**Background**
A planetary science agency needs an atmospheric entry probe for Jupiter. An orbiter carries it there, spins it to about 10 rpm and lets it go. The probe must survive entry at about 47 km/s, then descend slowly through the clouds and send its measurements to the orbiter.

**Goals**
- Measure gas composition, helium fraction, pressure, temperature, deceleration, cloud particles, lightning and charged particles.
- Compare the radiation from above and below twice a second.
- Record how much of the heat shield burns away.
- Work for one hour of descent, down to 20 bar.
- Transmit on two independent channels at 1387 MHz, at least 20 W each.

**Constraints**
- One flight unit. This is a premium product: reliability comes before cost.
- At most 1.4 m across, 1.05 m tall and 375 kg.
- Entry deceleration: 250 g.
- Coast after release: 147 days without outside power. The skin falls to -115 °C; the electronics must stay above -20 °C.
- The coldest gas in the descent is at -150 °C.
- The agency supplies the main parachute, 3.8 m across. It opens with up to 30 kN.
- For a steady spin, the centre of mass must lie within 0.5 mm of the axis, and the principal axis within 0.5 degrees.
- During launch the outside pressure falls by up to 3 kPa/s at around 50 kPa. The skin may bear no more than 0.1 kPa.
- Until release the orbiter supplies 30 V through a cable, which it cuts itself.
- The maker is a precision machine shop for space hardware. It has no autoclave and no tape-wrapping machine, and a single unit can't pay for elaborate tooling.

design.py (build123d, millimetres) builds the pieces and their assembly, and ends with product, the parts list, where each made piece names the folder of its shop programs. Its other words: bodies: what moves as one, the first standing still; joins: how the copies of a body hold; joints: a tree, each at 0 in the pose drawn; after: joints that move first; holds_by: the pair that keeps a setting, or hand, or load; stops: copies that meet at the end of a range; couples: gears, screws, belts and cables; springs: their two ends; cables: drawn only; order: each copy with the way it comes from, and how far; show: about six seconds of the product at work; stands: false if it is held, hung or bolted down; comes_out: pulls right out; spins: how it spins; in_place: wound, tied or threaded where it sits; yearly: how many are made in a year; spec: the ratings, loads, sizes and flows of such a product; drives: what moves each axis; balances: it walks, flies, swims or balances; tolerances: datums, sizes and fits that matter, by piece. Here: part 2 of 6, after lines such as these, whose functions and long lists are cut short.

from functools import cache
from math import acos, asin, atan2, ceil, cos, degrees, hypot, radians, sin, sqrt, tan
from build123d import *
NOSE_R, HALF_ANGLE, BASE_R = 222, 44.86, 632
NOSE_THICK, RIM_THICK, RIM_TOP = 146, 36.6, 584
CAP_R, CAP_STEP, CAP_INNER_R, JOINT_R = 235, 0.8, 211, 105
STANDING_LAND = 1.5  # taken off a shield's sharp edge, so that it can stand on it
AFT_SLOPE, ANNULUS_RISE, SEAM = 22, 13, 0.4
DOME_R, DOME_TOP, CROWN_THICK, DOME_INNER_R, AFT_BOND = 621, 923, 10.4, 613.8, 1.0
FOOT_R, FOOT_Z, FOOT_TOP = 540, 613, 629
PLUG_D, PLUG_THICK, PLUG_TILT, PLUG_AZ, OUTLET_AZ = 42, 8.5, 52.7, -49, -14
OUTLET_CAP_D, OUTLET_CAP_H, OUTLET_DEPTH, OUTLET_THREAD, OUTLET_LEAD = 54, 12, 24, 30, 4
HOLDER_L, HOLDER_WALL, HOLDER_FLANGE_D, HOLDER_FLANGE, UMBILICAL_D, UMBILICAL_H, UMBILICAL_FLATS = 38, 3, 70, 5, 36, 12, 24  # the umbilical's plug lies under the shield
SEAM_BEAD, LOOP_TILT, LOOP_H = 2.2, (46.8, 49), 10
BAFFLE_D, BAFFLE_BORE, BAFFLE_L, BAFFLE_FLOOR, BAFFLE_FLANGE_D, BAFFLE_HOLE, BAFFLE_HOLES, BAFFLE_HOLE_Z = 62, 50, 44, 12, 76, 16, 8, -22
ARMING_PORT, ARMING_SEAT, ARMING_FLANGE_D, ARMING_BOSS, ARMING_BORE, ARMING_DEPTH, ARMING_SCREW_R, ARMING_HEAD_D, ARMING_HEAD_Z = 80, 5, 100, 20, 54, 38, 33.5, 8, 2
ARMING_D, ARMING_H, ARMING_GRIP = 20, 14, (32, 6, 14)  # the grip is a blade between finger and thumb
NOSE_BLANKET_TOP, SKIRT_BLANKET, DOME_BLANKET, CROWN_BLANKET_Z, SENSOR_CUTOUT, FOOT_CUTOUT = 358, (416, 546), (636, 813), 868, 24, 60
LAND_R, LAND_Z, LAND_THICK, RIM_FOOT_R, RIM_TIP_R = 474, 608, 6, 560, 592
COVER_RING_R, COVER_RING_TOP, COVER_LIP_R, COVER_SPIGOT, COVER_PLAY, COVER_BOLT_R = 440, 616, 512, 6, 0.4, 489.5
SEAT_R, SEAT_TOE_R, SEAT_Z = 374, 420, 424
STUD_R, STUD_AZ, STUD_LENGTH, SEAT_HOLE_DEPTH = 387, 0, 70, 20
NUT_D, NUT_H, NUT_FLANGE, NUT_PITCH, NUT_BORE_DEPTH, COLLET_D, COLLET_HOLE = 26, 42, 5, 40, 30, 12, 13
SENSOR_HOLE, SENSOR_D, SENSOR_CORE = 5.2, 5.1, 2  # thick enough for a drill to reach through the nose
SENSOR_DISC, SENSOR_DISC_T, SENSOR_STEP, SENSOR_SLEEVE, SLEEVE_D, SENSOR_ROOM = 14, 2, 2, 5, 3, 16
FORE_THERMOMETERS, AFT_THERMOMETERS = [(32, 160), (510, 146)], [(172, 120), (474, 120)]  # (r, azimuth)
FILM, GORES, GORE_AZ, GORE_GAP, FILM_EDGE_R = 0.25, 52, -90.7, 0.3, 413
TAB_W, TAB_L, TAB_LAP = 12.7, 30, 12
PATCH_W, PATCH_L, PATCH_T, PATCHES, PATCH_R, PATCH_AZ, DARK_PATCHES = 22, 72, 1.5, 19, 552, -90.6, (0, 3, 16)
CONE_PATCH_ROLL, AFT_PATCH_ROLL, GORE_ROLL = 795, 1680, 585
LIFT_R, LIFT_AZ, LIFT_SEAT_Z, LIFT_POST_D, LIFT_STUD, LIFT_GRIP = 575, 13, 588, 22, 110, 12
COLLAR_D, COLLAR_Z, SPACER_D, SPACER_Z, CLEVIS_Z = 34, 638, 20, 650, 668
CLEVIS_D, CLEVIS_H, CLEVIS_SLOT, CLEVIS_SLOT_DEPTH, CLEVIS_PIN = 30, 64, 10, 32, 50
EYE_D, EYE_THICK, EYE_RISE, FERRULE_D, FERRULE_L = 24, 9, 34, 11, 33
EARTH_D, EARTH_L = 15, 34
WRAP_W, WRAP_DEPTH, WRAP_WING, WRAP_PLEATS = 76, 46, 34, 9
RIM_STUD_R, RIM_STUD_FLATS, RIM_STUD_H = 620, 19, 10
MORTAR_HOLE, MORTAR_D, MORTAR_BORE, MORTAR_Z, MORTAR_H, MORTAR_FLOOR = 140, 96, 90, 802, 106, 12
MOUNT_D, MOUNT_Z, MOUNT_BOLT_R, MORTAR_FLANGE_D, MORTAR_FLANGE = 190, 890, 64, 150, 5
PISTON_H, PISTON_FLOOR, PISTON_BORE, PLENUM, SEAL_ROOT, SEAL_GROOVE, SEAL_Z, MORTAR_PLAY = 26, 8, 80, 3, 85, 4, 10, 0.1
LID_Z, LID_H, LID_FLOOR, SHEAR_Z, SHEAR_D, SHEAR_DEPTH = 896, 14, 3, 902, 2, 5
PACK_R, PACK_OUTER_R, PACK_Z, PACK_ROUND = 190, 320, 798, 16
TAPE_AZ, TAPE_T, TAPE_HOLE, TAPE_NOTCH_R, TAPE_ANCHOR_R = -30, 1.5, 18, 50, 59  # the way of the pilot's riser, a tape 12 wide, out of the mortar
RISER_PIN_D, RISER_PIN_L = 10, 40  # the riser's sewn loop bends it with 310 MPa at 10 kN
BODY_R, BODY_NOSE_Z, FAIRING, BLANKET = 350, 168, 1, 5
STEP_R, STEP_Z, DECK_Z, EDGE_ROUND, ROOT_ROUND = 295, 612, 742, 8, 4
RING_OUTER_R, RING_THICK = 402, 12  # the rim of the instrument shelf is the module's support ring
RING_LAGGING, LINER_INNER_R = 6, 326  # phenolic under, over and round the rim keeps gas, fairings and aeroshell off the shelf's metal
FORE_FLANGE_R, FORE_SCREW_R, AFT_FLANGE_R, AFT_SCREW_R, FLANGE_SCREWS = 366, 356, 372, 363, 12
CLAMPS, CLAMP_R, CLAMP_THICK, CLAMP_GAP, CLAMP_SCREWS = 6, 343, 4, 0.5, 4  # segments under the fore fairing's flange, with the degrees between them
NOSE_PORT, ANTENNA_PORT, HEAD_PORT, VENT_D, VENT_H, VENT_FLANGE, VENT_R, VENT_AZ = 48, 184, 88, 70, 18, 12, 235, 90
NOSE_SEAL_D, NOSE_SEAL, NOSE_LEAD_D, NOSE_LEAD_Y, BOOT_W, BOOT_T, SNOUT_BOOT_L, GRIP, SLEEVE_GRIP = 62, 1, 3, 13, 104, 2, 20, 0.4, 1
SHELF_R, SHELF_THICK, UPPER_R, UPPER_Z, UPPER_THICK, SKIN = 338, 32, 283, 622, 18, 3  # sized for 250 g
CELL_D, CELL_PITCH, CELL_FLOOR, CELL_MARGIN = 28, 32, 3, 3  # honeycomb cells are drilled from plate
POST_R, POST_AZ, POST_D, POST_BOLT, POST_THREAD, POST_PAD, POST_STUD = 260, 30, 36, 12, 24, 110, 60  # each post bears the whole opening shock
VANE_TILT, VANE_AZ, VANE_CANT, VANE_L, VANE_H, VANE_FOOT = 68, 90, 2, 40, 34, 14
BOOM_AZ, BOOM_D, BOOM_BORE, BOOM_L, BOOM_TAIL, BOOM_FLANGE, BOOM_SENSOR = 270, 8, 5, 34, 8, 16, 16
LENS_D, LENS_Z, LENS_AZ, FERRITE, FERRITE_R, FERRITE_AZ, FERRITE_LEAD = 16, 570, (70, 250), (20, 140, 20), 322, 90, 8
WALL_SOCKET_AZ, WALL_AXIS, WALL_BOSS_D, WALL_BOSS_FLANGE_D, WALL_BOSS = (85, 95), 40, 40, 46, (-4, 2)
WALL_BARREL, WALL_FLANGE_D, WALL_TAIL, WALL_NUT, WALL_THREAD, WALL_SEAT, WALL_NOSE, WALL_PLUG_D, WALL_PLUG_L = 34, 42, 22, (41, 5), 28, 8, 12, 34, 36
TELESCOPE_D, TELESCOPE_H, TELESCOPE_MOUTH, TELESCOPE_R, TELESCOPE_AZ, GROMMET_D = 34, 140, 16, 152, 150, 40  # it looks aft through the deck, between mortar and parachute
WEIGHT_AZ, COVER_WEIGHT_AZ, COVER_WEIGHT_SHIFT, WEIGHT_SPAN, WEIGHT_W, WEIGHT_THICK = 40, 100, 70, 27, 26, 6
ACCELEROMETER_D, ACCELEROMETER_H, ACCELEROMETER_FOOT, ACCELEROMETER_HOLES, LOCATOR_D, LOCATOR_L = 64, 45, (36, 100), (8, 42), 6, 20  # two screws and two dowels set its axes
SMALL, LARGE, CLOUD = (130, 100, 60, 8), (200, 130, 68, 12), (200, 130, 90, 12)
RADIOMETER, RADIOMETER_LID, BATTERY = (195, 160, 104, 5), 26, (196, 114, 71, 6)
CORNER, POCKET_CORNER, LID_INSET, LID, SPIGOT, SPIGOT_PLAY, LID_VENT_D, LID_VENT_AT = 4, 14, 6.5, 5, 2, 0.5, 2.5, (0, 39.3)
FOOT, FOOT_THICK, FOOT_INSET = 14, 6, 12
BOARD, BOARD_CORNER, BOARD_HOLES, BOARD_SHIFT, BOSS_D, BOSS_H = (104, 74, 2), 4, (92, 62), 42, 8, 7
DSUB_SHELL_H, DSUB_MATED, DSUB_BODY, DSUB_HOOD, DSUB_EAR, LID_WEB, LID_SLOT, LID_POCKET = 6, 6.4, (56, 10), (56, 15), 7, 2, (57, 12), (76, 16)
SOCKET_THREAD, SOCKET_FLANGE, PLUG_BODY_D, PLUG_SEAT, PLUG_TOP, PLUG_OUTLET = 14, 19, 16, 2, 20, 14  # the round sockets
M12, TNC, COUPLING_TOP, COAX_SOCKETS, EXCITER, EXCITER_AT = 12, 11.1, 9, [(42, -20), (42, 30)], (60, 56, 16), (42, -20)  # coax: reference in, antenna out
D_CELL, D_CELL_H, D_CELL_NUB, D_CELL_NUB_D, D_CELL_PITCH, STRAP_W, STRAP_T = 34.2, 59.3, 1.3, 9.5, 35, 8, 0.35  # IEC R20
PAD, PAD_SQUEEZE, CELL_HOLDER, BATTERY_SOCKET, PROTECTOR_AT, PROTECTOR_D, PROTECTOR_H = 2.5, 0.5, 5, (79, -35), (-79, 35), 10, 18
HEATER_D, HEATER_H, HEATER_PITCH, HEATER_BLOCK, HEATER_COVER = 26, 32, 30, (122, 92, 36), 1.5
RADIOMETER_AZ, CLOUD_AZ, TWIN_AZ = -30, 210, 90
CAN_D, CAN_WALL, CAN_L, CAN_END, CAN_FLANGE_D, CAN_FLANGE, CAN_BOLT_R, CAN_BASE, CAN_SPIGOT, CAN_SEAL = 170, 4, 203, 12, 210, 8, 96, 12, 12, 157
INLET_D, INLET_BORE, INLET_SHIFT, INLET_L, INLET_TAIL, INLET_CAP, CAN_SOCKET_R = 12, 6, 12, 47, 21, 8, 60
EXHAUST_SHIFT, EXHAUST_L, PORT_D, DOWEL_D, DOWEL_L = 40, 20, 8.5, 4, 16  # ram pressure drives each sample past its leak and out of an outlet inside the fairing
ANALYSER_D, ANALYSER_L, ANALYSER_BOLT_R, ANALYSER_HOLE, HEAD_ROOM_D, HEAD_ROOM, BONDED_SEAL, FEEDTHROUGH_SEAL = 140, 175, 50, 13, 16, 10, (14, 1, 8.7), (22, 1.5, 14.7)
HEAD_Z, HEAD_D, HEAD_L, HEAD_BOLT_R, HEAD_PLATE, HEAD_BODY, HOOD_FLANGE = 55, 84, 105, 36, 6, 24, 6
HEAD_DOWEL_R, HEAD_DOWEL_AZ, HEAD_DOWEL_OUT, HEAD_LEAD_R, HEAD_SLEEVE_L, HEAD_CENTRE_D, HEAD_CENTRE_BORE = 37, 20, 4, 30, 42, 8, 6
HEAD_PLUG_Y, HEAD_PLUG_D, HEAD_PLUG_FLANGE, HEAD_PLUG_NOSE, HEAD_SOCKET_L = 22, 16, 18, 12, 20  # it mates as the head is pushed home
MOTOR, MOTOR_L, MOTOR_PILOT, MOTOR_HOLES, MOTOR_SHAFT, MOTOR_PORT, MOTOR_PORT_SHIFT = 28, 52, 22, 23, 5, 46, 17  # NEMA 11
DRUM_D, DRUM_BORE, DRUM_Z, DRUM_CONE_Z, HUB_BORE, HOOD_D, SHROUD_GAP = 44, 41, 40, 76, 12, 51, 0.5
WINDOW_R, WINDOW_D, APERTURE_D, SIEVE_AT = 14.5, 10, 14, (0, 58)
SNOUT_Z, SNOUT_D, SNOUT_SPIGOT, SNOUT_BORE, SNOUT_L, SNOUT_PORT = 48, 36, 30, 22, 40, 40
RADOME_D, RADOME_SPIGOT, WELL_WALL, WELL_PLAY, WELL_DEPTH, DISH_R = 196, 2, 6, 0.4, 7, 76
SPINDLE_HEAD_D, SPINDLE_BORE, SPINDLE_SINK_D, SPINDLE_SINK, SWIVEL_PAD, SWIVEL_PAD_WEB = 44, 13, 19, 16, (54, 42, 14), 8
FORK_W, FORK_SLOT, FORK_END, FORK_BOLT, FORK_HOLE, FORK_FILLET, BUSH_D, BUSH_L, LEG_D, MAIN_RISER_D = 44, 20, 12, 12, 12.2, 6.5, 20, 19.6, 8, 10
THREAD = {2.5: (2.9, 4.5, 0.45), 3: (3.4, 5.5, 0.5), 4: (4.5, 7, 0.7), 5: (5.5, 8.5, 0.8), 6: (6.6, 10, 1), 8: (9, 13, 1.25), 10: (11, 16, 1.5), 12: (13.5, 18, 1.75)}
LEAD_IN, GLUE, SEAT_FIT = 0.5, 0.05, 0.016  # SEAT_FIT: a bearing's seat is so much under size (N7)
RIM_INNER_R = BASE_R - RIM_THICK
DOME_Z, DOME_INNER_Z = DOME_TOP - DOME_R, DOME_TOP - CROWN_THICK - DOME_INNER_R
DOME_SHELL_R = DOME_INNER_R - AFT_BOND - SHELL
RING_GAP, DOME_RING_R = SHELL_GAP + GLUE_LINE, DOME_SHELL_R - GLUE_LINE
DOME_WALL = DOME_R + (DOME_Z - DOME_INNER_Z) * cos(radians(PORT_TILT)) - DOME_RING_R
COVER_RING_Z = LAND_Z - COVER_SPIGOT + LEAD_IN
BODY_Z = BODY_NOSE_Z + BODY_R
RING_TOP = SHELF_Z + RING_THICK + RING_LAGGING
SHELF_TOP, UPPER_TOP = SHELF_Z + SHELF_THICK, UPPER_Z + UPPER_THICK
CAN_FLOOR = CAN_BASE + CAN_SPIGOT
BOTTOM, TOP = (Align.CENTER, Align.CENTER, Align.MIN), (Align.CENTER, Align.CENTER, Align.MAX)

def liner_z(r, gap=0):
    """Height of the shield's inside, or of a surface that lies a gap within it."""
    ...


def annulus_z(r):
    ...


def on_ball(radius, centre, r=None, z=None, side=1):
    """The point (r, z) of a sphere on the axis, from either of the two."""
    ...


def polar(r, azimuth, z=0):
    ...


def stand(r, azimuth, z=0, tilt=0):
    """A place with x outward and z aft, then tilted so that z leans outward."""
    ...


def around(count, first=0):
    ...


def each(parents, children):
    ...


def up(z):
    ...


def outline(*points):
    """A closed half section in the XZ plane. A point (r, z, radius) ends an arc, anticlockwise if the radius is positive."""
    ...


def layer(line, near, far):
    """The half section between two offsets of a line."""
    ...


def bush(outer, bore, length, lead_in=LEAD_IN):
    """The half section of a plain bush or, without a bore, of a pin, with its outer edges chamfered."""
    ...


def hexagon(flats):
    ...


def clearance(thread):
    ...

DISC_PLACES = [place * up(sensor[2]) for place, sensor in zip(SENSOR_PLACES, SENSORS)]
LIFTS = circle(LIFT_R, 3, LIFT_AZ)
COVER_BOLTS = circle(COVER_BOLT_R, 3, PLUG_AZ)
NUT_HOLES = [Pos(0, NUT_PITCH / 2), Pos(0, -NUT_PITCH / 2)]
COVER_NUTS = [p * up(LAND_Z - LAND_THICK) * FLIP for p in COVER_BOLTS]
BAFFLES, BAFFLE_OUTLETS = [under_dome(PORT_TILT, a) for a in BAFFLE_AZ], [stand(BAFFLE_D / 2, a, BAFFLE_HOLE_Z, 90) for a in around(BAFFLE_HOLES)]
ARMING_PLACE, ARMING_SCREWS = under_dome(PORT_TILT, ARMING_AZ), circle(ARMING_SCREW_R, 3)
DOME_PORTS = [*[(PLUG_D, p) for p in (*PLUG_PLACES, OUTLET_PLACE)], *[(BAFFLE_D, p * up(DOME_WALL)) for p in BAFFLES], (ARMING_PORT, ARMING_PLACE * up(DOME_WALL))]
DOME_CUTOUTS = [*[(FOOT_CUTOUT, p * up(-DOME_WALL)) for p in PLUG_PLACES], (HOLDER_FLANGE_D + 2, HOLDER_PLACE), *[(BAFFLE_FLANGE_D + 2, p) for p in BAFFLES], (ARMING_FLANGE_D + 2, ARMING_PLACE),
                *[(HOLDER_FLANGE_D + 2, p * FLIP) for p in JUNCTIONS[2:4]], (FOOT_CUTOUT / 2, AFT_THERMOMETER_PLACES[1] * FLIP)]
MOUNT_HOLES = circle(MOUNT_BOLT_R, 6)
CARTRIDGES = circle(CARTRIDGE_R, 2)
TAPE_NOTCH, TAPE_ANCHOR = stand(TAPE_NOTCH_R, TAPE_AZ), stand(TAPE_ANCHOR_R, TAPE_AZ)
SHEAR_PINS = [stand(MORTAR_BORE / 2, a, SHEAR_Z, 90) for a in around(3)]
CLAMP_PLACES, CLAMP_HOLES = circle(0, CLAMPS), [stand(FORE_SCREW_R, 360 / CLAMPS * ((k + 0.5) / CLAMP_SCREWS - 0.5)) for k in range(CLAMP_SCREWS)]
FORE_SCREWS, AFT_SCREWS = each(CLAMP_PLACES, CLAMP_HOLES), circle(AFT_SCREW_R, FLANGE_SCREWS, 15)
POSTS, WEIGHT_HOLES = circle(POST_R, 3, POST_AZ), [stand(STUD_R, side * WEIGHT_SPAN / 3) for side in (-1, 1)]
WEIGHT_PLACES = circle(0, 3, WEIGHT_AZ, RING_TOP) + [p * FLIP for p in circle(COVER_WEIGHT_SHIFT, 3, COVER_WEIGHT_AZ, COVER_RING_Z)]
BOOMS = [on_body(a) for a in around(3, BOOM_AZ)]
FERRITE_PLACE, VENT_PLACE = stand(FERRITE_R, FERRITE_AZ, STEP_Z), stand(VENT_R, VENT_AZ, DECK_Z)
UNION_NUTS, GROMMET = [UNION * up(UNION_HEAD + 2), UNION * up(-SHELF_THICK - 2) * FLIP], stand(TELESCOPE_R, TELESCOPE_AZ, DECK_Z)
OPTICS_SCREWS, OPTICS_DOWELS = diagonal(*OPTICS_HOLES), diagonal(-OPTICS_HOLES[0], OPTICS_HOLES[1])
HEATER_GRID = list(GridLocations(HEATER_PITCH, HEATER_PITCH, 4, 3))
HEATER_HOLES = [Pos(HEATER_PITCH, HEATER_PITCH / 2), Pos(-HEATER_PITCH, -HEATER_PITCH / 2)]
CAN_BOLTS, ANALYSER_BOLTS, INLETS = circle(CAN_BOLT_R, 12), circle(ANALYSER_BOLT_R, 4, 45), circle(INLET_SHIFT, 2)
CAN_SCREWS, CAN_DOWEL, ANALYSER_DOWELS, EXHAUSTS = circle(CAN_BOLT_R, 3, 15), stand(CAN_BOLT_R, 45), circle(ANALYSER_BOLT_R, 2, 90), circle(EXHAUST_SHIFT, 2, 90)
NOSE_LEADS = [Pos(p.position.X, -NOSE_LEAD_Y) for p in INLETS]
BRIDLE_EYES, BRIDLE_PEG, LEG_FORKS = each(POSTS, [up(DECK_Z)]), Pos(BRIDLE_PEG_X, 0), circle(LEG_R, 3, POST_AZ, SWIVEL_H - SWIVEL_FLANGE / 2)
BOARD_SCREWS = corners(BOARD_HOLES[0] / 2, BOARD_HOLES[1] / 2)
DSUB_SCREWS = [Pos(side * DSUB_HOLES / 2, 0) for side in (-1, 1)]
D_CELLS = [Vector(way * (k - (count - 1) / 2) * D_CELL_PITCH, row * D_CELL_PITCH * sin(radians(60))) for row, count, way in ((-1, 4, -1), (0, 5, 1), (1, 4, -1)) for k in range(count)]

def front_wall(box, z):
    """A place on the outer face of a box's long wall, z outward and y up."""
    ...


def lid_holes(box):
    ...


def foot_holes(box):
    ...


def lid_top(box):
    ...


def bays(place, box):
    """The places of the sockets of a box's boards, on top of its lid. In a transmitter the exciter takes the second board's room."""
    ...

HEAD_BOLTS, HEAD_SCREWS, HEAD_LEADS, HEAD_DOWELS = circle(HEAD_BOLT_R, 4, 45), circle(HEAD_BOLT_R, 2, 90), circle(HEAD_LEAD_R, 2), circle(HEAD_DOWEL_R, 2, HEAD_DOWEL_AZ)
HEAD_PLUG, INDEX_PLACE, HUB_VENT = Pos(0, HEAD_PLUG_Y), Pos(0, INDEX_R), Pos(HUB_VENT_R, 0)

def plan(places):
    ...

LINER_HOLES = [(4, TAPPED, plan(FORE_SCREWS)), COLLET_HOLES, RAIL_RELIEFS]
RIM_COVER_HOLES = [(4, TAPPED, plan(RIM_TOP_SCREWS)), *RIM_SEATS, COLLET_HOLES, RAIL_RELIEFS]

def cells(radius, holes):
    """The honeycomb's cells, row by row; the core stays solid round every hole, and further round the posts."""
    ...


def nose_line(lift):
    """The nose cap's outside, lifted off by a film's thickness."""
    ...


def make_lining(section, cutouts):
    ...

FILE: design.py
def make_rim_ring():
    under, land = lambda r: annulus_z(r) - ANNULUS_RISE, LAND_Z - LAND_THICK
    knee = BASE_R - (LAND_Z + ANNULUS_RISE - RIM_TOP) / tan(radians(AFT_SLOPE))
    with BuildPart() as ring:
        revolve(outline((LAND_R, land), (FOOT_R, land), (RIM_FOOT_R, under(RIM_FOOT_R) - LAND_THICK), (RIM_FOOT_R, liner_z(RIM_FOOT_R, RING_GAP)), (RIM_TIP_R, liner_z(RIM_TIP_R, RING_GAP)),
                        (RIM_TIP_R, under(RIM_TIP_R)), (knee, LAND_Z), (LAND_R + 2 * LEAD_IN, LAND_Z), (LAND_R, LAND_Z - 2 * LEAD_IN)), Axis.Z)
        with Locations(*each(LIFTS, [up(LAND_Z)])):
            Hole(LIFT_POST_D / 2, LAND_Z - LIFT_SEAT_Z)
            Hole(10 / 2)
        with Locations(*each(COVER_BOLTS, [up(LAND_Z)])):
            Hole(COLLET_HOLE / 2)
        with Locations(*each(COVER_NUTS, NUT_HOLES)):
            Hole(4 / 2, 2 * LAND_THICK)
        with Locations(*DISC_PLACES[8:]):
            Hole(SENSOR_ROOM / 2, 1.25 * SENSOR_ROOM)
    return ring.part


def make_annulus_shield():
    inner, outer = FOOT_R + 2 * SEAM, RIM_INNER_R - SEAM
    with BuildPart() as annulus:
        revolve(outline((inner, annulus_z(inner) - ANNULUS_RISE), (outer, annulus_z(outer) - ANNULUS_RISE), (outer, annulus_z(outer)), (inner, annulus_z(inner))), Axis.Z)
        split(bisect_by=Plane.XY.offset(annulus_z(outer) - ANNULUS_RISE + STANDING_LAND), keep=Keep.TOP)
        with Locations(*each(LIFTS, [up(LAND_Z)])):
            Hole((LIFT_POST_D + SEAM) / 2)
    return annulus.part


def make_foot_seal():
    """It fills the gap round the dome's foot, and is cast against a release film, so that the cover parts from it."""
    gap, toe = FOOT_R + 2 * SEAM, FOOT_R + 2 * SEAM + SEAM_BEAD
    with BuildPart() as seal:
        revolve(outline((FOOT_R, LAND_Z), (gap, LAND_Z), (gap, annulus_z(gap)), (toe, annulus_z(toe)), (FOOT_R, annulus_z(gap) + SEAM_BEAD)), Axis.Z)
    return seal.part


def make_rim_seal():
    """It fills the gap between the annulus and the cone shield."""
    top = annulus_z(RIM_INNER_R) - STANDING_LAND
    return make_seam_seal(RIM_INNER_R, top - ANNULUS_RISE + 2 * STANDING_LAND, top)


def make_seam_seal(r, low, high):
    with BuildPart() as seal:
        revolve(outline((r - SEAM, low), (r, low), (r, high), (r - SEAM, high)), Axis.Z)
    return seal.part


@cache
def make_sensor_rod(length):
    with BuildPart() as rod:
        Cylinder(SENSOR_CORE / 2, length + SENSOR_DISC_T + SENSOR_STEP + SENSOR_SLEEVE, align=BOTTOM)
    return rod.part


@cache
def make_sensor_winding(length):
    """Polyimide-epoxy layers with the platinum-tungsten wire and the sensing nickel ribbon in them, and the terminals of both."""
    # The rod doesn't conduct as carbon phenolic does, so a second ribbon, soldered to the sleeve, brings the current back from the char
    seat = length + SENSOR_DISC_T
    with BuildPart() as winding:
        revolve(outline((SENSOR_CORE / 2, 0), (SENSOR_D / 2, 0), (SENSOR_D / 2, seat), (SENSOR_CORE, seat), (SENSOR_CORE, seat + SENSOR_STEP), (SENSOR_CORE / 2, seat + SENSOR_STEP)), Axis.Z)
        with Locations(*[stand(0.75 * SENSOR_CORE, a, seat + SENSOR_STEP / 2, 90) for a in (90, 270)]):
            Cylinder(0.4, SENSOR_DISC / 3, align=BOTTOM)
    return winding.part


def make_sensor_disc():
    with BuildPart() as disc:
        Cylinder(SENSOR_DISC / 2, SENSOR_DISC_T, align=BOTTOM)
        Hole(SENSOR_HOLE / 2)
    return disc.part


def make_sensor_sleeve():
    with BuildPart() as sleeve:
        Cylinder(SLEEVE_D / 2, SENSOR_SLEEVE, align=BOTTOM)
        Hole((SENSOR_CORE + 0.2) / 2)
    return sleeve.part


def make_gold_cap():
    with BuildPart() as cap:
        revolve(layer(nose_line, FILM, 0), Axis.Z)
    return cap.part


def curved(radius, thickness, width):
    """The section of a strip that lies on a curve of that radius, on top of the origin in the YZ plane."""
    half = asin(width / 2 / radius)
    with BuildSketch(Plane.YZ) as section:
        with BuildLine():
            arcs = [CenterArc((0, -radius), r, 90 - degrees(half), 2 * degrees(half)) for r in (radius, radius + thickness)]
            for end in (0, 1):
                Line(arcs[0] @ end, arcs[1] @ end)
        make_face()
    return section.sketch


GORE_L = (FILM_EDGE_R - CAP_R - LEAD_IN) / sin(radians(HALF_ANGLE))
GORE_WIDE, GORE_NARROW = [2 * r * sin(radians(180 / GORES)) - GORE_GAP for r in (FILM_EDGE_R, CAP_R)]


def make_gold_gore():
    with BuildPart() as gore:
        extrude(curved(GORE_ROLL, FILM, GORE_WIDE + 2), GORE_L, dir=(1, 0, 0))
        with BuildSketch():
            Polygon((0, -GORE_WIDE / 2), (GORE_L, -GORE_NARROW / 2), (GORE_L, GORE_NARROW / 2), (0, GORE_WIDE / 2), align=None)
        extrude(amount=2, both=True, mode=Mode.INTERSECT)
    return gore.part


def make_tab(length=TAB_L, width=TAB_W):
    with BuildPart() as tab:
        Box(length, width, FILM, align=BOTTOM)
    return tab.part


@cache
def make_patch(roll):
    with BuildPart() as patch:
        extrude(curved(roll, PATCH_T, PATCH_L), PATCH_W / 2, dir=(1, 0, 0), both=True)
    return patch.part


def make_lift_post():
    r, collar, top = LIFT_POST_D / 2 - GLUE, COLLAR_Z - LIFT_SEAT_Z, SPACER_Z - LIFT_SEAT_Z
    with BuildPart() as post:
        revolve(outline((clearance(10), 0), (r - LEAD_IN, 0), (r, LEAD_IN), (r, collar), (COLLAR_D / 2, collar), (COLLAR_D / 2, top - 1), (COLLAR_D / 2 - 1, top), (clearance(10), top)), Axis.Z)
    return post.part


def make_lift_spacer():
    with BuildPart() as spacer:
        revolve(bush(SPACER_D, THREAD[10][0], CLEVIS_Z - SPACER_Z), Axis.Z)
    return spacer.part


def make_lift_clevis():
    with BuildPart() as clevis:
        revolve(outline((5, 0), (CLEVIS_D / 2 - 1, 0), (CLEVIS_D / 2, 1), (CLEVIS_D / 2, CLEVIS_H - 4), (CLEVIS_D / 2 - 4, CLEVIS_H), (5, CLEVIS_H)), Axis.Z)
        with Locations(up(CLEVIS_H)):
            Box(CLEVIS_SLOT, 2 * CLEVIS_D, CLEVIS_SLOT_DEPTH, align=TOP, mode=Mode.SUBTRACT)
        with Locations(up(CLEVIS_PIN) * Rot(0, 90, 0)):
            Hole(8.2 / 2)
    return clevis.part


def make_rope_eye():
    """The swaged eye of a lifting rope, about its pin; the rope leaves toward -x."""
    with BuildPart() as eye:
        with BuildSketch():
            Circle(EYE_D / 2)
            Polygon((-EYE_D / 8, 0.48 * EYE_D), (-EYE_RISE - 2, FERRULE_D / 4), (-EYE_RISE - 2, -FERRULE_D / 4), (-EYE_D / 8, -0.48 * EYE_D), align=None)
            Circle(8.2 / 2, mode=Mode.SUBTRACT)
            Polygon((-EYE_D / 2, EYE_D / 5), (-0.8 * EYE_RISE, 0), (-EYE_D / 2, -EYE_D / 5), align=None, mode=Mode.SUBTRACT)
        extrude(amount=EYE_THICK / 2, both=True)
        with Locations(Pos(-EYE_RISE, 0) * Rot(0, -90, 0)):
            Cylinder(FERRULE_D / 2, FERRULE_L, align=BOTTOM)
    return eye.part


def make_earthing_lug():
    with BuildPart() as lug:
        revolve(bush(EARTH_D, 8, EARTH_L, 2), Axis.Z)
    return lug.part


def pleats(width, depth, z, shift=0, twist=0):
    """A gathered outline of foil, wide across the radius."""
    with BuildSketch(Plane.XY.offset(z)) as section:
        Polygon(*[((1 - 0.14 * (k % 2)) * depth / 2 * cos(a), shift + (1 - 0.14 * (k % 2)) * width / 2 * sin(a))
                  for k, a in enumerate(map(radians, around(2 * WRAP_PLEATS, twist)))], align=None)
    return section.sketch


def make_rim_stud():
    """Its foot is cut to the rim's slope."""
    with BuildPart() as rim_stud:
        extrude(hexagon(RIM_STUD_FLATS), RIM_STUD_H, both=True)
        split(bisect_by=Plane(Rot(-AFT_SLOPE, 0, 0)), keep=Keep.TOP)
    return rim_stud.part


def make_lift_wrap():
    low, high = annulus_z(LIFT_R + WRAP_DEPTH / 2) - LIFT_SEAT_Z - 1, COLLAR_Z - LIFT_SEAT_Z - 0.3
    with BuildPart() as wrap:
        loft([pleats(0.9 * WRAP_W, WRAP_DEPTH, low), pleats(WRAP_W, WRAP_DEPTH, (low + high) / 2), pleats(0.8 * WRAP_W, 0.85 * WRAP_DEPTH, high)], ruled=True)
        loft([pleats(0.6 * WRAP_WING, 0.4 * WRAP_DEPTH, low + 12, 0.3 * WRAP_W, 7), pleats(WRAP_WING, 0.55 * WRAP_DEPTH, high + 7, COLLAR_D / 2 + 0.7 * WRAP_WING, 7)], ruled=True)
        with Locations((-LIFT_R, 0, RIM_TOP - LIFT_SEAT_Z)):
            Cone(BASE_R, FOOT_R, annulus_z(FOOT_R) - RIM_TOP, align=BOTTOM, rotation=(0, 0, 180), mode=Mode.SUBTRACT)
        Hole(LIFT_POST_D / 2 + 0.3)
    return wrap.part


# ================================================================ Aft cover and mortar
def dome_line(gap):
    """The dome shell's line, a gap inside the shield, from the mortar to the cover ring."""
    radius, low = DOME_INNER_R - gap, acos((FOOT_Z + 2 - DOME_INNER_Z) / DOME_INNER_R)
    return [on_ball(radius, DOME_INNER_Z, r=MORTAR_HOLE / 2), (radius * sin(low), DOME_INNER_Z + radius * cos(low), -radius)]


def make_dome_shield():
    with BuildPart() as dome:
        revolve(outline(on_ball(DOME_R, DOME_Z, r=MORTAR_HOLE / 2), (*on_ball(DOME_R, DOME_Z, z=FOOT_TOP), -DOME_R), (FOOT_R, FOOT_TOP), (FOOT_R, FOOT_Z),
                        on_ball(DOME_INNER_R, DOME_INNER_Z, z=FOOT_Z), (*dome_line(0)[0], DOME_INNER_R)), Axis.Z)
        for d, place in DOME_PORTS:
            with Locations(place):
                Hole(d / 2, OUTLET_DEPTH)
    return dome.part


def make_dome_layer(near, far):
    """The silicone bond, or the spun shell under it."""
    with BuildPart() as dome:
        revolve(layer(dome_line, near, far), Axis.Z)
        for d, place in DOME_PORTS:
            with Locations(place):
                Hole(d / 2, OUTLET_DEPTH)
    return dome.part


def dome_blanket_line(inset):
    radius = DOME_SHELL_R - inset
    return [on_ball(radius, DOME_INNER_Z, z=DOME_BLANKET[1]), (*on_ball(radius, DOME_INNER_Z, z=DOME_BLANKET[0]), -radius)]


def make_dome_blanket():
    return make_lining(layer(dome_blanket_line, 0, BLANKET), DOME_CUTOUTS)


def make_crown_blanket():
    """It closes the room between the mortar and the main parachute's bag."""
    with BuildPart() as blanket:
        with BuildSketch():
            Circle(PACK_R - GLUE)
            Circle(MORTAR_D / 2 + GLUE, mode=Mode.SUBTRACT)
            with Locations(polar(*AFT_THERMOMETERS[0])):
                Circle(BLANKET, mode=Mode.SUBTRACT)
        extrude(amount=BLANKET)
    return blanket.part


def make_cover_ring():
    spigot, low = LAND_R - COVER_PLAY, COVER_RING_Z
    with BuildPart() as ring:
        revolve(outline((COVER_RING_R, low), (spigot - 1, low), (spigot, low + 1), (spigot, LAND_Z), (FOOT_R - 1, LAND_Z), (FOOT_R - 1, FOOT_Z), on_ball(DOME_RING_R, DOME_INNER_Z, z=FOOT_Z),
                        (*on_ball(DOME_RING_R, DOME_INNER_Z, r=COVER_LIP_R + 2), DOME_RING_R), (COVER_LIP_R, on_ball(DOME_RING_R, DOME_INNER_Z, r=COVER_LIP_R + 2)[1]),
                        (COVER_LIP_R, COVER_RING_TOP), (COVER_RING_R, COVER_RING_TOP)), Axis.Z)
        with Locations(*each(COVER_BOLTS, [up(LAND_Z)])):
            Hole(clearance(8))
        with Locations(*each(WEIGHT_PLACES[3:], WEIGHT_HOLES)):
            Hole(5 / 2, 2 * (COVER_RING_TOP - low))
    return ring.part


def make_access_plug():
    with BuildPart() as plug:
        revolve(bush(PLUG_D - 2 * GLUE, 3, PLUG_THICK), Axis.Z)
    return plug.part


def make_umbilical_socket():
    with BuildPart() as socket:
        Cylinder(PLUG_D / 2 - GLUE, OUTLET_DEPTH, align=TOP)
        Hole(OUTLET_THREAD / 2, OUTLET_DEPTH / 2)
    return socket.part


def make_umbilical_plug():
    """A slotted box spanner turns its coupling."""
    with BuildPart() as plug:
        Cylinder(UMBILICAL_D / 2, UMBILICAL_H / 4, align=BOTTOM)
        extrude(hexagon(UMBILICAL_FLATS), UMBILICAL_H)
        Cylinder(OUTLET_THREAD / 2, OUTLET_DEPTH / 2 - 2, align=TOP)
    return plug.part


def dome_seat(outer, inner):
    """The face of a flange that is bonded under the dome's shell, from its edge inward."""
    return [on_ball(DOME_RING_R, -DOME_RING_R, r=outer), (*on_ball(DOME_RING_R, -DOME_RING_R, r=inner), DOME_RING_R)]


def make_vent_baffle():
    """A cup of ablator: the air turns a corner in it, and the wake's radiation meets its floor."""
    r, bore, flange, top = BAFFLE_D / 2 - GLUE, BAFFLE_BORE / 2, BAFFLE_FLANGE_D / 2, DOME_WALL - 1
    with BuildPart() as baffle:
        revolve(outline((0, -BAFFLE_L), (r, -BAFFLE_L), (r, -HOLDER_FLANGE), (flange, -HOLDER_FLANGE), *dome_seat(flange, r), (r, top - LEAD_IN), (r - LEAD_IN, top), (bore, top),
                        (bore, BAFFLE_FLOOR - BAFFLE_L), (0, BAFFLE_FLOOR - BAFFLE_L)), Axis.Z)
        with Locations(*BAFFLE_OUTLETS):
            Hole(BAFFLE_HOLE / 2, BAFFLE_D - BAFFLE_BORE)
    return baffle.part

def make_arming_well():
    """Bonded under the dome's shell, it has the arming socket in its floor, room for two fingers, and the seat of the cover."""
    seat, bore, flange, bottom = ARMING_PORT / 2, ARMING_BORE / 2, ARMING_FLANGE_D / 2, -ARMING_DEPTH - LID - SPIGOT
    with BuildPart() as well:
        revolve(outline((SOCKET_THREAD / 2, bottom), (bore + HOLDER_WALL, bottom), (bore + HOLDER_WALL, -ARMING_BOSS), (seat, -ARMING_BOSS), (seat, -2 * ARMING_SEAT), (flange, -2 * ARMING_SEAT),
                        *dome_seat(flange, seat), (seat, -ARMING_SEAT), (bore, -ARMING_SEAT), (bore, -ARMING_DEPTH), (SOCKET_THREAD / 2, -ARMING_DEPTH)), Axis.Z)
        with Locations(*each([up(-ARMING_SEAT)], ARMING_SCREWS)):
            Hole(4 / 2, ARMING_BOSS - ARMING_SEAT + 1)
    return well.part


def make_arming_plug():
    """Its links close both igniter circuits; until launch a safe plug, which shorts the igniters, stands in its place."""
    with BuildPart() as plug:
        add(make_round_plug(M12, ARMING_D, ARMING_H))
        with Locations(up(ARMING_H)):
            add(make_block(*ARMING_GRIP))
    return plug.part


def make_arming_cover():
    """The ablator over the arming plug. The pockets over its screws are filled with silicone that can be picked out."""
    r = (ARMING_PORT - SEAM) / 2
    with BuildPart() as cover:
        revolve(outline((0, -ARMING_SEAT), (r - LEAD_IN, -ARMING_SEAT), (r, LEAD_IN - ARMING_SEAT), on_ball(DOME_R, DOME_WALL - DOME_R, r=r), (0, DOME_WALL, DOME_R)), Axis.Z)
        with Locations(*each([up(DOME_WALL)], ARMING_SCREWS)):
            Hole(ARMING_HEAD_D / 2, DOME_WALL - ARMING_HEAD_Z)
            Hole(clearance(4))
    return cover.part


def make_socket_holder():
    """Bonded under the dome's shell, it keeps the umbilical's socket and plug behind the shield."""
    bore, r, flange = PLUG_D / 2, PLUG_D / 2 + HOLDER_WALL, HOLDER_FLANGE_D / 2
    with BuildPart() as holder:
        revolve(outline((bore + LEAD_IN, -HOLDER_L), (r, -HOLDER_L), (r, -HOLDER_FLANGE), (flange, -HOLDER_FLANGE), *dome_seat(flange, bore), (bore, LEAD_IN - HOLDER_L)), Axis.Z)
    return holder.part


def make_umbilical_cover():
    """The ablator over the umbilical's plug, twice as thick as the dome beside it."""
    bore, spigot, r, seat = OUTLET_LEAD / 2, PLUG_D / 2 - GLUE, OUTLET_CAP_D / 2, on_ball(DOME_R, -DOME_R, r=PLUG_D / 2)[1]
    with BuildPart() as cover:
        revolve(outline((bore, -PLUG_THICK), (spigot - LEAD_IN, -PLUG_THICK), (spigot, LEAD_IN - PLUG_THICK), (spigot, seat), (r, seat),
                        (r, OUTLET_CAP_H - LEAD_IN), (r - LEAD_IN, OUTLET_CAP_H), (bore, OUTLET_CAP_H)), Axis.Z)
    return cover.part


def make_mortar_mount():
    """It carries the mortar, and in a slot the pin that the pilot's riser is looped round."""
    bore, top = MORTAR_D / 2 + GLUE, MORTAR_Z + MORTAR_H
    with BuildPart() as mount:
        revolve(outline((bore, MOUNT_Z + LEAD_IN), (bore + LEAD_IN, MOUNT_Z), (MOUNT_D / 2, MOUNT_Z), on_ball(DOME_RING_R, DOME_INNER_Z, r=MOUNT_D / 2),
                        (*on_ball(DOME_RING_R, DOME_INNER_Z, z=top), DOME_RING_R), (bore, top)), Axis.Z)
        with BuildSketch(Plane.XY.offset(MOUNT_Z)):
            with Locations(TAPE_ANCHOR):
                SlotCenterToCenter(RISER_PIN_L, RISER_PIN_D + 2 * GLUE, rotation=90)
        extrude(amount=RISER_PIN_D + GLUE, mode=Mode.SUBTRACT)
        with Locations(*MOUNT_HOLES):
            Hole(4 / 2, 2 * top)
        with Locations(TAPE_ANCHOR):
            Hole(TAPE_HOLE / 2, 2 * top)
    return mount.part


def make_mortar_tube():
    r, bore, flange = MORTAR_D / 2, MORTAR_BORE / 2, MOUNT_Z - MORTAR_Z
    with BuildPart() as tube:
        revolve(outline((0, 0), (r - 1, 0), (r, 1), (r, flange - MORTAR_FLANGE), (MORTAR_FLANGE_D / 2, flange - MORTAR_FLANGE), (MORTAR_FLANGE_D / 2, flange), (r, flange), (r, MORTAR_H - LEAD_IN),
                        (r - LEAD_IN, MORTAR_H), (bore + 1, MORTAR_H), (bore, MORTAR_H - 2.5), (bore, MORTAR_FLOOR), (0, MORTAR_FLOOR)), Axis.Z)
        with Locations(*MOUNT_HOLES):
            Hole(clearance(4))
        with Locations(TAPE_ANCHOR):
            Hole(TAPE_HOLE / 2)
        with Locations(*CARTRIDGES):
            Hole(10 / 2, 2 * MORTAR_FLOOR)
        with Locations(*each([up(-MORTAR_Z)], SHEAR_PINS)):
            Hole(SHEAR_D / 2, SHEAR_DEPTH)
    return tube.part


def make_mortar_piston():
    r, bore = (MORTAR_BORE - MORTAR_PLAY) / 2, PISTON_BORE / 2
    with BuildPart() as piston:
        revolve(outline((0, PLENUM), (bore, PLENUM), (bore, 0), (r - 1, 0), (r, 1), (r, SEAL_Z), (SEAL_ROOT / 2, SEAL_Z), (SEAL_ROOT / 2, SEAL_Z + SEAL_GROOVE), (r, SEAL_Z + SEAL_GROOVE),
                        (r, PISTON_H - 1), (r - 1, PISTON_H), (bore, PISTON_H), (bore, PISTON_FLOOR), (0, PISTON_FLOOR)), Axis.Z)
    return piston.part


def make_mortar_lid():
    r, bore = (MORTAR_BORE - MORTAR_PLAY) / 2, PISTON_BORE / 2
    with BuildPart() as lid:
        revolve(outline((bore, 0), (r - 1, 0), (r, 1), (r, LID_H), (0, LID_H), (0, LID_H - LID_FLOOR), (bore, LID_H - LID_FLOOR)), Axis.Z)
        with Locations(*each([up(-LID_Z)], SHEAR_PINS)):
            Hole(SHEAR_D / 2, SHEAR_DEPTH + 1)
        with Locations(TAPE_NOTCH):
            Hole(TAPE_HOLE / 2)
    return lid.part


def make_mortar_plug():
    r, low = MORTAR_HOLE / 2 - SEAM, LID_Z + LID_H
    with BuildPart() as plug:
        revolve(outline((0, low), (r, low), on_ball(DOME_R, DOME_Z, r=r), (0, DOME_TOP, DOME_R)), Axis.Z)
    return plug.part


def make_plug_seal():
    """It fills the gap round the mortar's plug, and is cast against a release film."""
    return make_seam_seal(MORTAR_HOLE / 2, LID_Z + LID_H, on_ball(DOME_R, DOME_Z, r=MORTAR_HOLE / 2)[1])


def make_swivel_pad():
    """A horseshoe under the mortar, which bears on both cheeks of the riser's fork, and clears the riser's loop."""
    length, width, thickness = SWIVEL_PAD
    with BuildPart() as pad:
        with BuildSketch():
            SlotOverall(length, width)
            with Locations((SWIVEL_PAD_WEB + length / 2, 0)):
                SlotOverall(2 * length, FORK_SLOT, mode=Mode.SUBTRACT)
        extrude(amount=thickness)
    return pad.part


def make_pilot_parachute():
    with BuildPart() as pack:
        revolve(bush(PISTON_BORE - 0.2, 0, LID_Z + LID_H - LID_FLOOR - MORTAR_Z - MORTAR_FLOOR - PISTON_FLOOR, 3), Axis.Z)
    return pack.part


def make_main_parachute():
    with BuildPart() as pack:
        revolve(outline((PACK_R, PACK_Z + PACK_ROUND), (PACK_R + PACK_ROUND, PACK_Z, PACK_ROUND), (PACK_OUTER_R - PACK_ROUND, PACK_Z), (PACK_OUTER_R, PACK_Z + PACK_ROUND, PACK_ROUND),
                        on_ball(DOME_SHELL_R, DOME_INNER_Z, r=PACK_OUTER_R), (*on_ball(DOME_SHELL_R, DOME_INNER_Z, r=PACK_R), DOME_SHELL_R)), Axis.Z)
    return pack.part


# ================================================================ Descent module: structure
def make_segment(inner, outer, span, thickness, thread, holes):
    """A flat part of a ring, evenly about +x."""
    with BuildPart() as segment:
        with BuildSketch():
            with BuildLine():
                arcs = [CenterArc((0, 0), r, -span / 2, span) for r in (inner, outer)]
                for end in (0, 1):
                    Line(arcs[0] @ end, arcs[1] @ end)
            make_face()
            fillet(vertices(), CORNER)
            with Locations(*holes):
                Circle(clearance(thread), mode=Mode.SUBTRACT)
        extrude(amount=thickness)
    return segment.part


def make_fairing_clamp():
    return make_segment(CLAMP_R, FORE_FLANGE_R, 360 / CLAMPS - CLAMP_GAP, CLAMP_THICK, 4, CLAMP_HOLES)


def make_balance_weight():
    return make_segment(STUD_R - WEIGHT_W / 2, STUD_R + WEIGHT_W / 2, WEIGHT_SPAN, WEIGHT_THICK, 5, WEIGHT_HOLES)


def fore_line(inset):
    """The fore fairing from its nose port to its flange."""
    radius, round_z = BODY_R - inset, SEAT_Z - FAIRING - ROOT_ROUND
    a = acos((BODY_Z - round_z) / (BODY_R + ROOT_ROUND))
    return [on_ball(radius, BODY_Z, r=NOSE_PORT / 2, side=-1), (radius * sin(a), BODY_Z - radius * cos(a), radius),
            ((BODY_R + ROOT_ROUND) * sin(a), SEAT_Z - FAIRING + inset, -ROOT_ROUND - inset), (FORE_FLANGE_R, SEAT_Z - FAIRING + inset)]


def make_fore_fairing():
    with BuildPart() as fairing:
        revolve(layer(fore_line, 0, FAIRING), Axis.Z)
        with Locations(*each(FORE_SCREWS, [up(SEAT_Z)])):
            Hole(clearance(4), 2 * FAIRING)
        with Locations(*BOOMS):
            Hole(BOOM_D / 2, BLANKET)
    return fairing.part


FORE_BLANKET_TOP = SEAT_Z - 2 * ROOT_ROUND


def fore_blanket_line(inset):
    radius = BODY_R - FAIRING - inset
    return [(0, BODY_Z - radius), (*on_ball(radius, BODY_Z, z=FORE_BLANKET_TOP), radius)]


def make_fore_blanket():
    with BuildPart() as blanket:
        revolve(layer(fore_blanket_line, 0, BLANKET), Axis.Z)
        with Locations(up(BODY_NOSE_Z)):
            Hole(NOSE_PORT / 2, 3 * BLANKET)
        with Locations(*BOOMS):
            Hole(BOOM_FLANGE / 2, 2 * BLANKET)
    return blanket.part


def aft_line(inset):
    """The aft fairing from its antenna port over the rear step to its flange."""
    edge, root, flange = EDGE_ROUND - inset, ROOT_ROUND + inset, RING_TOP + FAIRING
    return [(ANTENNA_PORT / 2, DECK_Z - inset), (STEP_R - EDGE_ROUND, DECK_Z - inset), (STEP_R - inset, DECK_Z - EDGE_ROUND, -edge),
            (STEP_R - inset, STEP_Z + ROOT_ROUND), (STEP_R + ROOT_ROUND, STEP_Z - inset, root), (BODY_R - EDGE_ROUND, STEP_Z - inset), (BODY_R - inset, STEP_Z - EDGE_ROUND, -edge),
            (BODY_R - inset, flange + ROOT_ROUND), (BODY_R + ROOT_ROUND, flange - inset, root), (AFT_FLANGE_R, flange - inset)]


# Ports in the aft fairing's wall: (diameter, azimuth, z)
WALL_PORTS = [(HEAD_PORT, RADIOMETER_AZ, SHELF_TOP + HEAD_Z), (SNOUT_PORT, CLOUD_AZ, SHELF_TOP + SNOUT_Z), *[(WALL_BOSS_D, a, SHELF_TOP + WALL_AXIS) for a in WALL_SOCKET_AZ], *[(LENS_D, a, LENS_Z) for a in LENS_AZ]]
# Holes through its flat faces: (diameter, places)
DECK_HOLES = [(THREAD[4][0], each(AFT_SCREWS, [up(RING_TOP + FAIRING)])), (THREAD[POST_BOLT][0], BRIDLE_EYES), (THREAD[4][0], each(BRIDLE_EYES, [BRIDLE_PEG])),
              (VENT_D, [VENT_PLACE]), (FERRITE_LEAD, [FERRITE_PLACE]), (GROMMET_D, [GROMMET])]


def make_aft_fairing():
    with BuildPart() as fairing:
        revolve(layer(aft_line, 0, FAIRING), Axis.Z)
        for d, azimuth, z in WALL_PORTS:
            with Locations(stand(BODY_R, azimuth, z, 90)):
                Hole(d / 2, 2 * BLANKET)
        for d, places in DECK_HOLES:
            with Locations(*places):
                Hole(d / 2, 2 * FAIRING)
    return fairing.part


BLANKET_SEAM, BLANKET_EASE = 1, 6  # degrees left open at the seam; how much wider than its port a hole is cut
WALL_BLANKET = (BODY_R - FAIRING, RING_TOP + EDGE_ROUND, STEP_Z - EDGE_ROUND - 1)  # outer radius, from, to
UPPER_BLANKET = (STEP_R - FAIRING, STEP_Z + ROOT_ROUND, DECK_Z - EDGE_ROUND)


def make_wall_blanket(r, low, high, ports=()):
    with BuildPart() as blanket:
        revolve(outline((r - BLANKET, low), (r, low), (r, high), (r - BLANKET, high)), Axis.Z, 360 - BLANKET_SEAM)
        for d, azimuth, z in ports:
            with Locations(stand(r, azimuth, z, 90)):
                Hole((d + BLANKET_EASE) / 2, 2 * BLANKET)
    return blanket.part


def make_step_blanket():
    with BuildPart() as blanket:
        with BuildSketch():
            Circle(BODY_R - EDGE_ROUND)
            Circle(STEP_R + ROOT_ROUND, mode=Mode.SUBTRACT)
            with Locations(*plan([FERRITE_PLACE])):
                Circle((FERRITE_LEAD + BLANKET_EASE) / 2, mode=Mode.SUBTRACT)
        extrude(amount=BLANKET)
    return blanket.part


def make_deck_blanket():
    with BuildPart() as blanket:
        with BuildSketch():
            Circle(STEP_R - EDGE_ROUND)
            for d, places in ((RADOME_D, [Pos()]), (POST_D, POSTS), (DOWEL_D, each(POSTS, [BRIDLE_PEG])), (VENT_D, [VENT_PLACE]), (GROMMET_D, [GROMMET])):
                with Locations(*plan(places)):
                    Circle((d + BLANKET_EASE) / 2, mode=Mode.SUBTRACT)
        extrude(amount=BLANKET)
    return blanket.part


def make_nose_seal():
    """A patch bonded over the nose port, tight on the inlets and their leads."""
    with BuildPart() as seal:
        with BuildSketch():
            Circle(NOSE_SEAL_D / 2)
            for d, places in ((INLET_D - GRIP, INLETS), (NOSE_LEAD_D, NOSE_LEADS)):
                with Locations(*places):
                    Circle(d / 2, mode=Mode.SUBTRACT)
        extrude(amount=NOSE_SEAL)
    return seal.part


# Notches in the edge where the boot's halves meet: (diameter, y)
BOOT_NOTCHES = [(HOOD_D - GRIP, 0), (THREAD[3][0], HEAD_LEAD_R), (THREAD[3][0], -HEAD_LEAD_R)]


def make_head_boot():
    """One half of the boot that lies on the fairing round the radiometer's hood."""
    with BuildPart() as boot:
        extrude(curved(BODY_R, BOOT_T, BOOT_W), BOOT_W / 2, dir=(1, 0, 0))
        for d, y in BOOT_NOTCHES:
            with Locations((0, y)):
                Hole(d / 2, BOOT_W / 2)
    return boot.part


def vent_line(inset):
    r = VENT_D / 2
    return [(r + VENT_FLANGE, inset), (r + ROOT_ROUND, inset), (r + inset, ROOT_ROUND, inset - ROOT_ROUND), (r + inset, VENT_H - ROOT_ROUND),
            (r - ROOT_ROUND + FAIRING, VENT_H - FAIRING + inset, ROOT_ROUND - FAIRING + inset), (r - 2 * ROOT_ROUND, VENT_H - FAIRING + inset)]


def make_vent():
    with BuildPart() as vent:
        revolve(layer(vent_line, 0, FAIRING), Axis.Z)
    return vent.part


def make_wall_boss():
    """Welded into the curved wall, it gives a bulkhead socket two flat faces."""
    (inner, outer), bore, spigot, flange = WALL_BOSS, WALL_BARREL / 2 + 0.1, WALL_BOSS_D / 2 - GLUE, WALL_BOSS_FLANGE_D / 2
    with BuildPart() as boss:
        revolve(outline((bore, inner), (spigot - LEAD_IN, inner), (spigot, inner + LEAD_IN), (spigot, 0), (flange, 0), (flange, outer), (bore, outer)), Axis.Z)
    return boss.part


def make_spin_vane():
    bend = 2 * FAIRING
    with BuildPart() as vane:
        with BuildSketch(Plane.YZ):
            with BuildLine():
                FilletPolyline((-VANE_FOOT / 2, FAIRING / 2), (VANE_FOOT / 2, FAIRING / 2), (VANE_FOOT / 2, VANE_H), radius=bend + FAIRING / 2)
            trace(line_width=FAIRING)
        extrude(amount=VANE_L / 2, both=True)
    return vane.part


def make_boom():
    r = BOOM_D / 2 - GLUE
    with BuildPart() as boom:
        revolve(outline((BOOM_BORE / 2, -BOOM_TAIL), (r - 0.3, -BOOM_TAIL), (r, 0.3 - BOOM_TAIL), (r, 0), (BOOM_FLANGE / 2, 0), (BOOM_FLANGE / 2, 2), (r, 2), (r, BOOM_L), (BOOM_BORE / 2, BOOM_L)), Axis.Z)
    return boom.part


def make_shelf(radius, thickness, holes, rim_holes=()):
    """A honeycomb core with its lower skin in one, and with the support ring if that has holes."""
    with BuildPart() as shelf:
        Cylinder(radius, thickness - SKIN, align=BOTTOM)
        if rim_holes:
            Cylinder(RING_OUTER_R, RING_THICK, align=BOTTOM)
        with BuildSketch(Plane.XY.offset(CELL_FLOOR)):
            with Locations(*cells(radius, holes)):
                Circle(CELL_D / 2)
        extrude(amount=thickness, mode=Mode.SUBTRACT)
        for d, _, places in (*holes, *rim_holes):
            with Locations(*places):
                Hole(d / 2, thickness)
    return shelf.part


def make_shelf_skin(radius, holes, thickness=SKIN, inner=0):
    """A flat disc or ring with clearance for a shelf's holes."""
    with BuildPart() as skin:
        with BuildSketch():
            Circle(radius)
            if inner:
                Circle(inner, mode=Mode.SUBTRACT)
            for d, finish, places in holes:
                with Locations(*places):
                    Circle(clearance(d) if finish else d / 2, mode=Mode.SUBTRACT)
        extrude(amount=thickness)
    return skin.part


def make_rim_liner():
    return make_shelf_skin(RING_OUTER_R + RING_LAGGING, LINER_HOLES, RING_LAGGING, LINER_INNER_R)


def make_rim_cover():
    return make_shelf_skin(RING_OUTER_R + RING_LAGGING, RIM_COVER_HOLES, RING_LAGGING, SHELF_R + LEAD_IN)


def make_rim_edge():
    return make_shelf_skin(RING_OUTER_R + RING_LAGGING, [], RING_LAGGING, RING_OUTER_R + SEAM)


def make_post(length):
    r = POST_D / 2
    with BuildPart() as post:
        revolve(bush(POST_D, 0, length, 1), Axis.Z)
        with Locations(Pos(), up(length)):
            Hole(POST_BOLT / 2, POST_THREAD + 6)
        with Locations(up(length / 2) * Rot(0, 90, 0)):
            Hole(6 / 2, 2 * r)  # takes a tommy bar
    return post.part


# ================================================================ Descent module: boxes
@cache
def make_case(box):
    """A box milled from the solid, with a foot at each end."""
    length, width, height, wall = box
    with BuildPart() as part:
        with BuildSketch():
            RectangleRounded(length + 2 * FOOT, width, CORNER)
        extrude(amount=FOOT_THICK)
        with BuildSketch():
            RectangleRounded(length, width, CORNER)
        extrude(amount=height)
        with BuildSketch(Plane.XY.offset(wall)):
            RectangleRounded(length - 2 * wall, width - 2 * wall, POCKET_CORNER)
        extrude(amount=height, mode=Mode.SUBTRACT)
        with Locations(*each([up(height)], lid_holes(box))):
            Hole(4 / 2, 14)
        with Locations(*foot_holes(box)):
            Hole(clearance(5), 2 * FOOT_THICK)
    return part.part


def make_cloud_sensor_case():
    with BuildPart() as part:
        add(make_case(CLOUD))
        with Locations(front_wall(CLOUD, SNOUT_Z)):
            Hole(SNOUT_SPIGOT / 2, 2 * CLOUD[3])
        for d, places in ((5, OPTICS_SCREWS), (LOCATOR_D, OPTICS_DOWELS)):
            with Locations(*places):
                Hole(d / 2, 2 * CLOUD[3])
    return part.part


# Holes in the wall that carries the radiometer's head: (diameter, places on that wall)
HEAD_WALL_HOLES = [(MOTOR_PORT, [Pos(0, -MOTOR_PORT_SHIFT)]), (4, HEAD_BOLTS), (HEAD_PLUG_D, [HEAD_PLUG]), (DOWEL_D + 0.2, HEAD_DOWELS)]


def make_radiometer_case():
    with BuildPart() as part:
        add(make_case(RADIOMETER))
        for d, places in HEAD_WALL_HOLES:
            with Locations(*each([front_wall(RADIOMETER, HEAD_Z)], places)):
                Hole(d / 2, 2 * RADIOMETER[3])
    return part.part


def make_lid(box, transmitter=False):
    """A lid with its top at z = 0. It carries the boards on bosses, each with its socket in a slot, and the round sockets."""
    length, width, height, wall = box
    sockets = bays(lid_top(box).inverse(), box)[:1 if transmitter else 2]
    ports = COAX_SOCKETS if transmitter else {BATTERY: [BATTERY_SOCKET], RADIOMETER: [SIEVE_AT]}.get(box)
    with BuildPart() as lid:
        with BuildSketch():
            RectangleRounded(length, width, CORNER)
        extrude(amount=height - lid_top(box).position.Z)
        with BuildSketch(Plane.XY.offset(-LID)):
            RectangleRounded(length - 2 * wall - SPIGOT_PLAY, width - 2 * wall - SPIGOT_PLAY, POCKET_CORNER)
        if box == RADIOMETER:
            extrude(amount=-RADIOMETER_LID, mode=Mode.SUBTRACT)
        else:
            extrude(amount=-SPIGOT if box != BATTERY else -SPIGOT / 2)
        if sockets:
            with Locations(*each(sockets, each(BOARD_SCREWS, [up(-LID)]))):
                Cylinder(BOSS_D / 2, BOSS_H, align=TOP)
            with Locations(*each(sockets, each(BOARD_SCREWS, [up(-LID - BOSS_H)]))):
                Hole(3 / 2, BOSS_H + 2.5)
            for size, z in ((LID_POCKET, -LID_WEB), (LID_SLOT, 0)):
                with BuildSketch(Plane.XY.offset(z)):
                    with Locations(*sockets):
                        RectangleRounded(*size, CORNER)
                extrude(amount=-LID - BOSS_H, mode=Mode.SUBTRACT)
            with Locations(*each(sockets, DSUB_SCREWS)):
                Hole(clearance(3), LID)
        if ports:
            with Locations(*ports):
                Hole(SOCKET_THREAD / 2, LID + BOSS_H)
        if box != RADIOMETER:
            with Locations(LID_VENT_AT):
                Hole(LID_VENT_D / 2, LID + BOSS_H)
        with Locations(*lid_holes(box)):
            Hole(clearance(4), 2 * RADIOMETER_LID)
    return lid.part


@cache
def make_board():
    with BuildPart() as board:
        with BuildSketch():
            RectangleRounded(*BOARD[:2], BOARD_CORNER)
            with Locations(*BOARD_SCREWS):
                Circle(3.2 / 2, mode=Mode.SUBTRACT)
        extrude(amount=BOARD[2])
    return board.part


def make_cell_strap():
    with BuildPart() as strap:
        with BuildSketch():
            SlotCenterToCenter(D_CELL_PITCH, STRAP_W)
        extrude(amount=STRAP_T)
    return strap.part


def make_battery_pad():
    with BuildPart() as pad:
        with BuildSketch():
            RectangleRounded(BATTERY[0] - 2 * BATTERY[3] - SPIGOT_PLAY, BATTERY[1] - 2 * BATTERY[3] - SPIGOT_PLAY, POCKET_CORNER)
            with Locations(BATTERY_SOCKET):
                Circle(SOCKET_THREAD / 2 + 1, mode=Mode.SUBTRACT)
            with Locations(LID_VENT_AT):
                Circle(LID_VENT_D, mode=Mode.SUBTRACT)
        extrude(amount=PAD)
    return pad.part


def make_cell_holder():
    with BuildPart() as holder:
        with BuildSketch():
            RectangleRounded(BATTERY[0] - 2 * BATTERY[3] - SPIGOT_PLAY, BATTERY[1] - 2 * BATTERY[3] - SPIGOT_PLAY, POCKET_CORNER)
            with Locations(*D_CELLS):
                Circle(D_CELL / 2 + 2 * GLUE, mode=Mode.SUBTRACT)
            with Locations(BATTERY_SOCKET):
                Circle(SOCKET_THREAD / 2, mode=Mode.SUBTRACT)
        extrude(amount=CELL_HOLDER)
    return holder.part


def make_heater_block():
    with BuildPart() as block:
        with BuildSketch():
            RectangleRounded(*HEATER_BLOCK[:2], POCKET_CORNER)
        extrude(amount=HEATER_BLOCK[2])
        with Locations(*each([up(HEATER_BLOCK[2])], HEATER_GRID)):
            Hole(HEATER_D / 2 + 0.1, HEATER_H)
        with Locations(*HEATER_HOLES):
            Hole(clearance(5), 2 * HEATER_BLOCK[2])
    return block.part


def make_heater_cover():
    with BuildPart() as cover:
        with BuildSketch():
            RectangleRounded(*HEATER_BLOCK[:2], POCKET_CORNER)
            with Locations(*HEATER_HOLES):
                Circle(clearance(5), mode=Mode.SUBTRACT)
        extrude(amount=HEATER_COVER)
    return cover.part


# ================================================================ Instruments
CAN_SEAL_Z = CAN_BASE + (CAN_SPIGOT - SEAL_GROOVE) / 2


def make_spectrometer_base():
    spigot, root = CAN_D / 2 - CAN_WALL - GLUE, CAN_SEAL / 2
    with BuildPart() as base:
        revolve(outline((0, 0), (CAN_FLANGE_D / 2, 0), (CAN_FLANGE_D / 2, CAN_BASE), (spigot, CAN_BASE), (spigot, CAN_SEAL_Z), (root, CAN_SEAL_Z), (root, CAN_SEAL_Z + SEAL_GROOVE),
                        (spigot, CAN_SEAL_Z + SEAL_GROOVE), (spigot, CAN_FLOOR - 1), (spigot - 1, CAN_FLOOR), (0, CAN_FLOOR)), Axis.Z)
        for radius, places in ((clearance(5), CAN_BOLTS), (5 / 2, CAN_SCREWS), (DOWEL_D / 2, [CAN_DOWEL]), (SOCKET_THREAD / 2, [Pos(CAN_SOCKET_R, 0)]), (clearance(8), ANALYSER_BOLTS)):
            with Locations(*places):
                Hole(radius)
        with Locations(*ANALYSER_BOLTS):
            Hole(HEAD_ROOM_D / 2, HEAD_ROOM)
        with Locations(*each([up(CAN_FLOOR)], ANALYSER_DOWELS)):
            Hole(DOWEL_D / 2, DOWEL_L / 2 + 2)
    return base.part


def make_spectrometer_can():
    r, bore = CAN_D / 2, CAN_D / 2 - CAN_WALL
    with BuildPart() as can:
        revolve(outline((bore, 2.5), (bore + 1, 0), (CAN_FLANGE_D / 2, 0), (CAN_FLANGE_D / 2, CAN_FLANGE), (r, CAN_FLANGE), (r, CAN_L - 4), (r - 4, CAN_L), (0, CAN_L),
                        (0, CAN_L - CAN_END), (bore, CAN_L - CAN_END)), Axis.Z)
        with Locations(*CAN_BOLTS, *CAN_SCREWS):
            Hole(clearance(5), 2 * CAN_FLANGE)
        with Locations(CAN_DOWEL):
            Hole(DOWEL_D / 2, 2 * CAN_FLANGE)
        with Locations(*each([up(CAN_L)], INLETS + EXHAUSTS)):
            Hole(BOOM_D / 2, 2 * CAN_END)
    return can.part
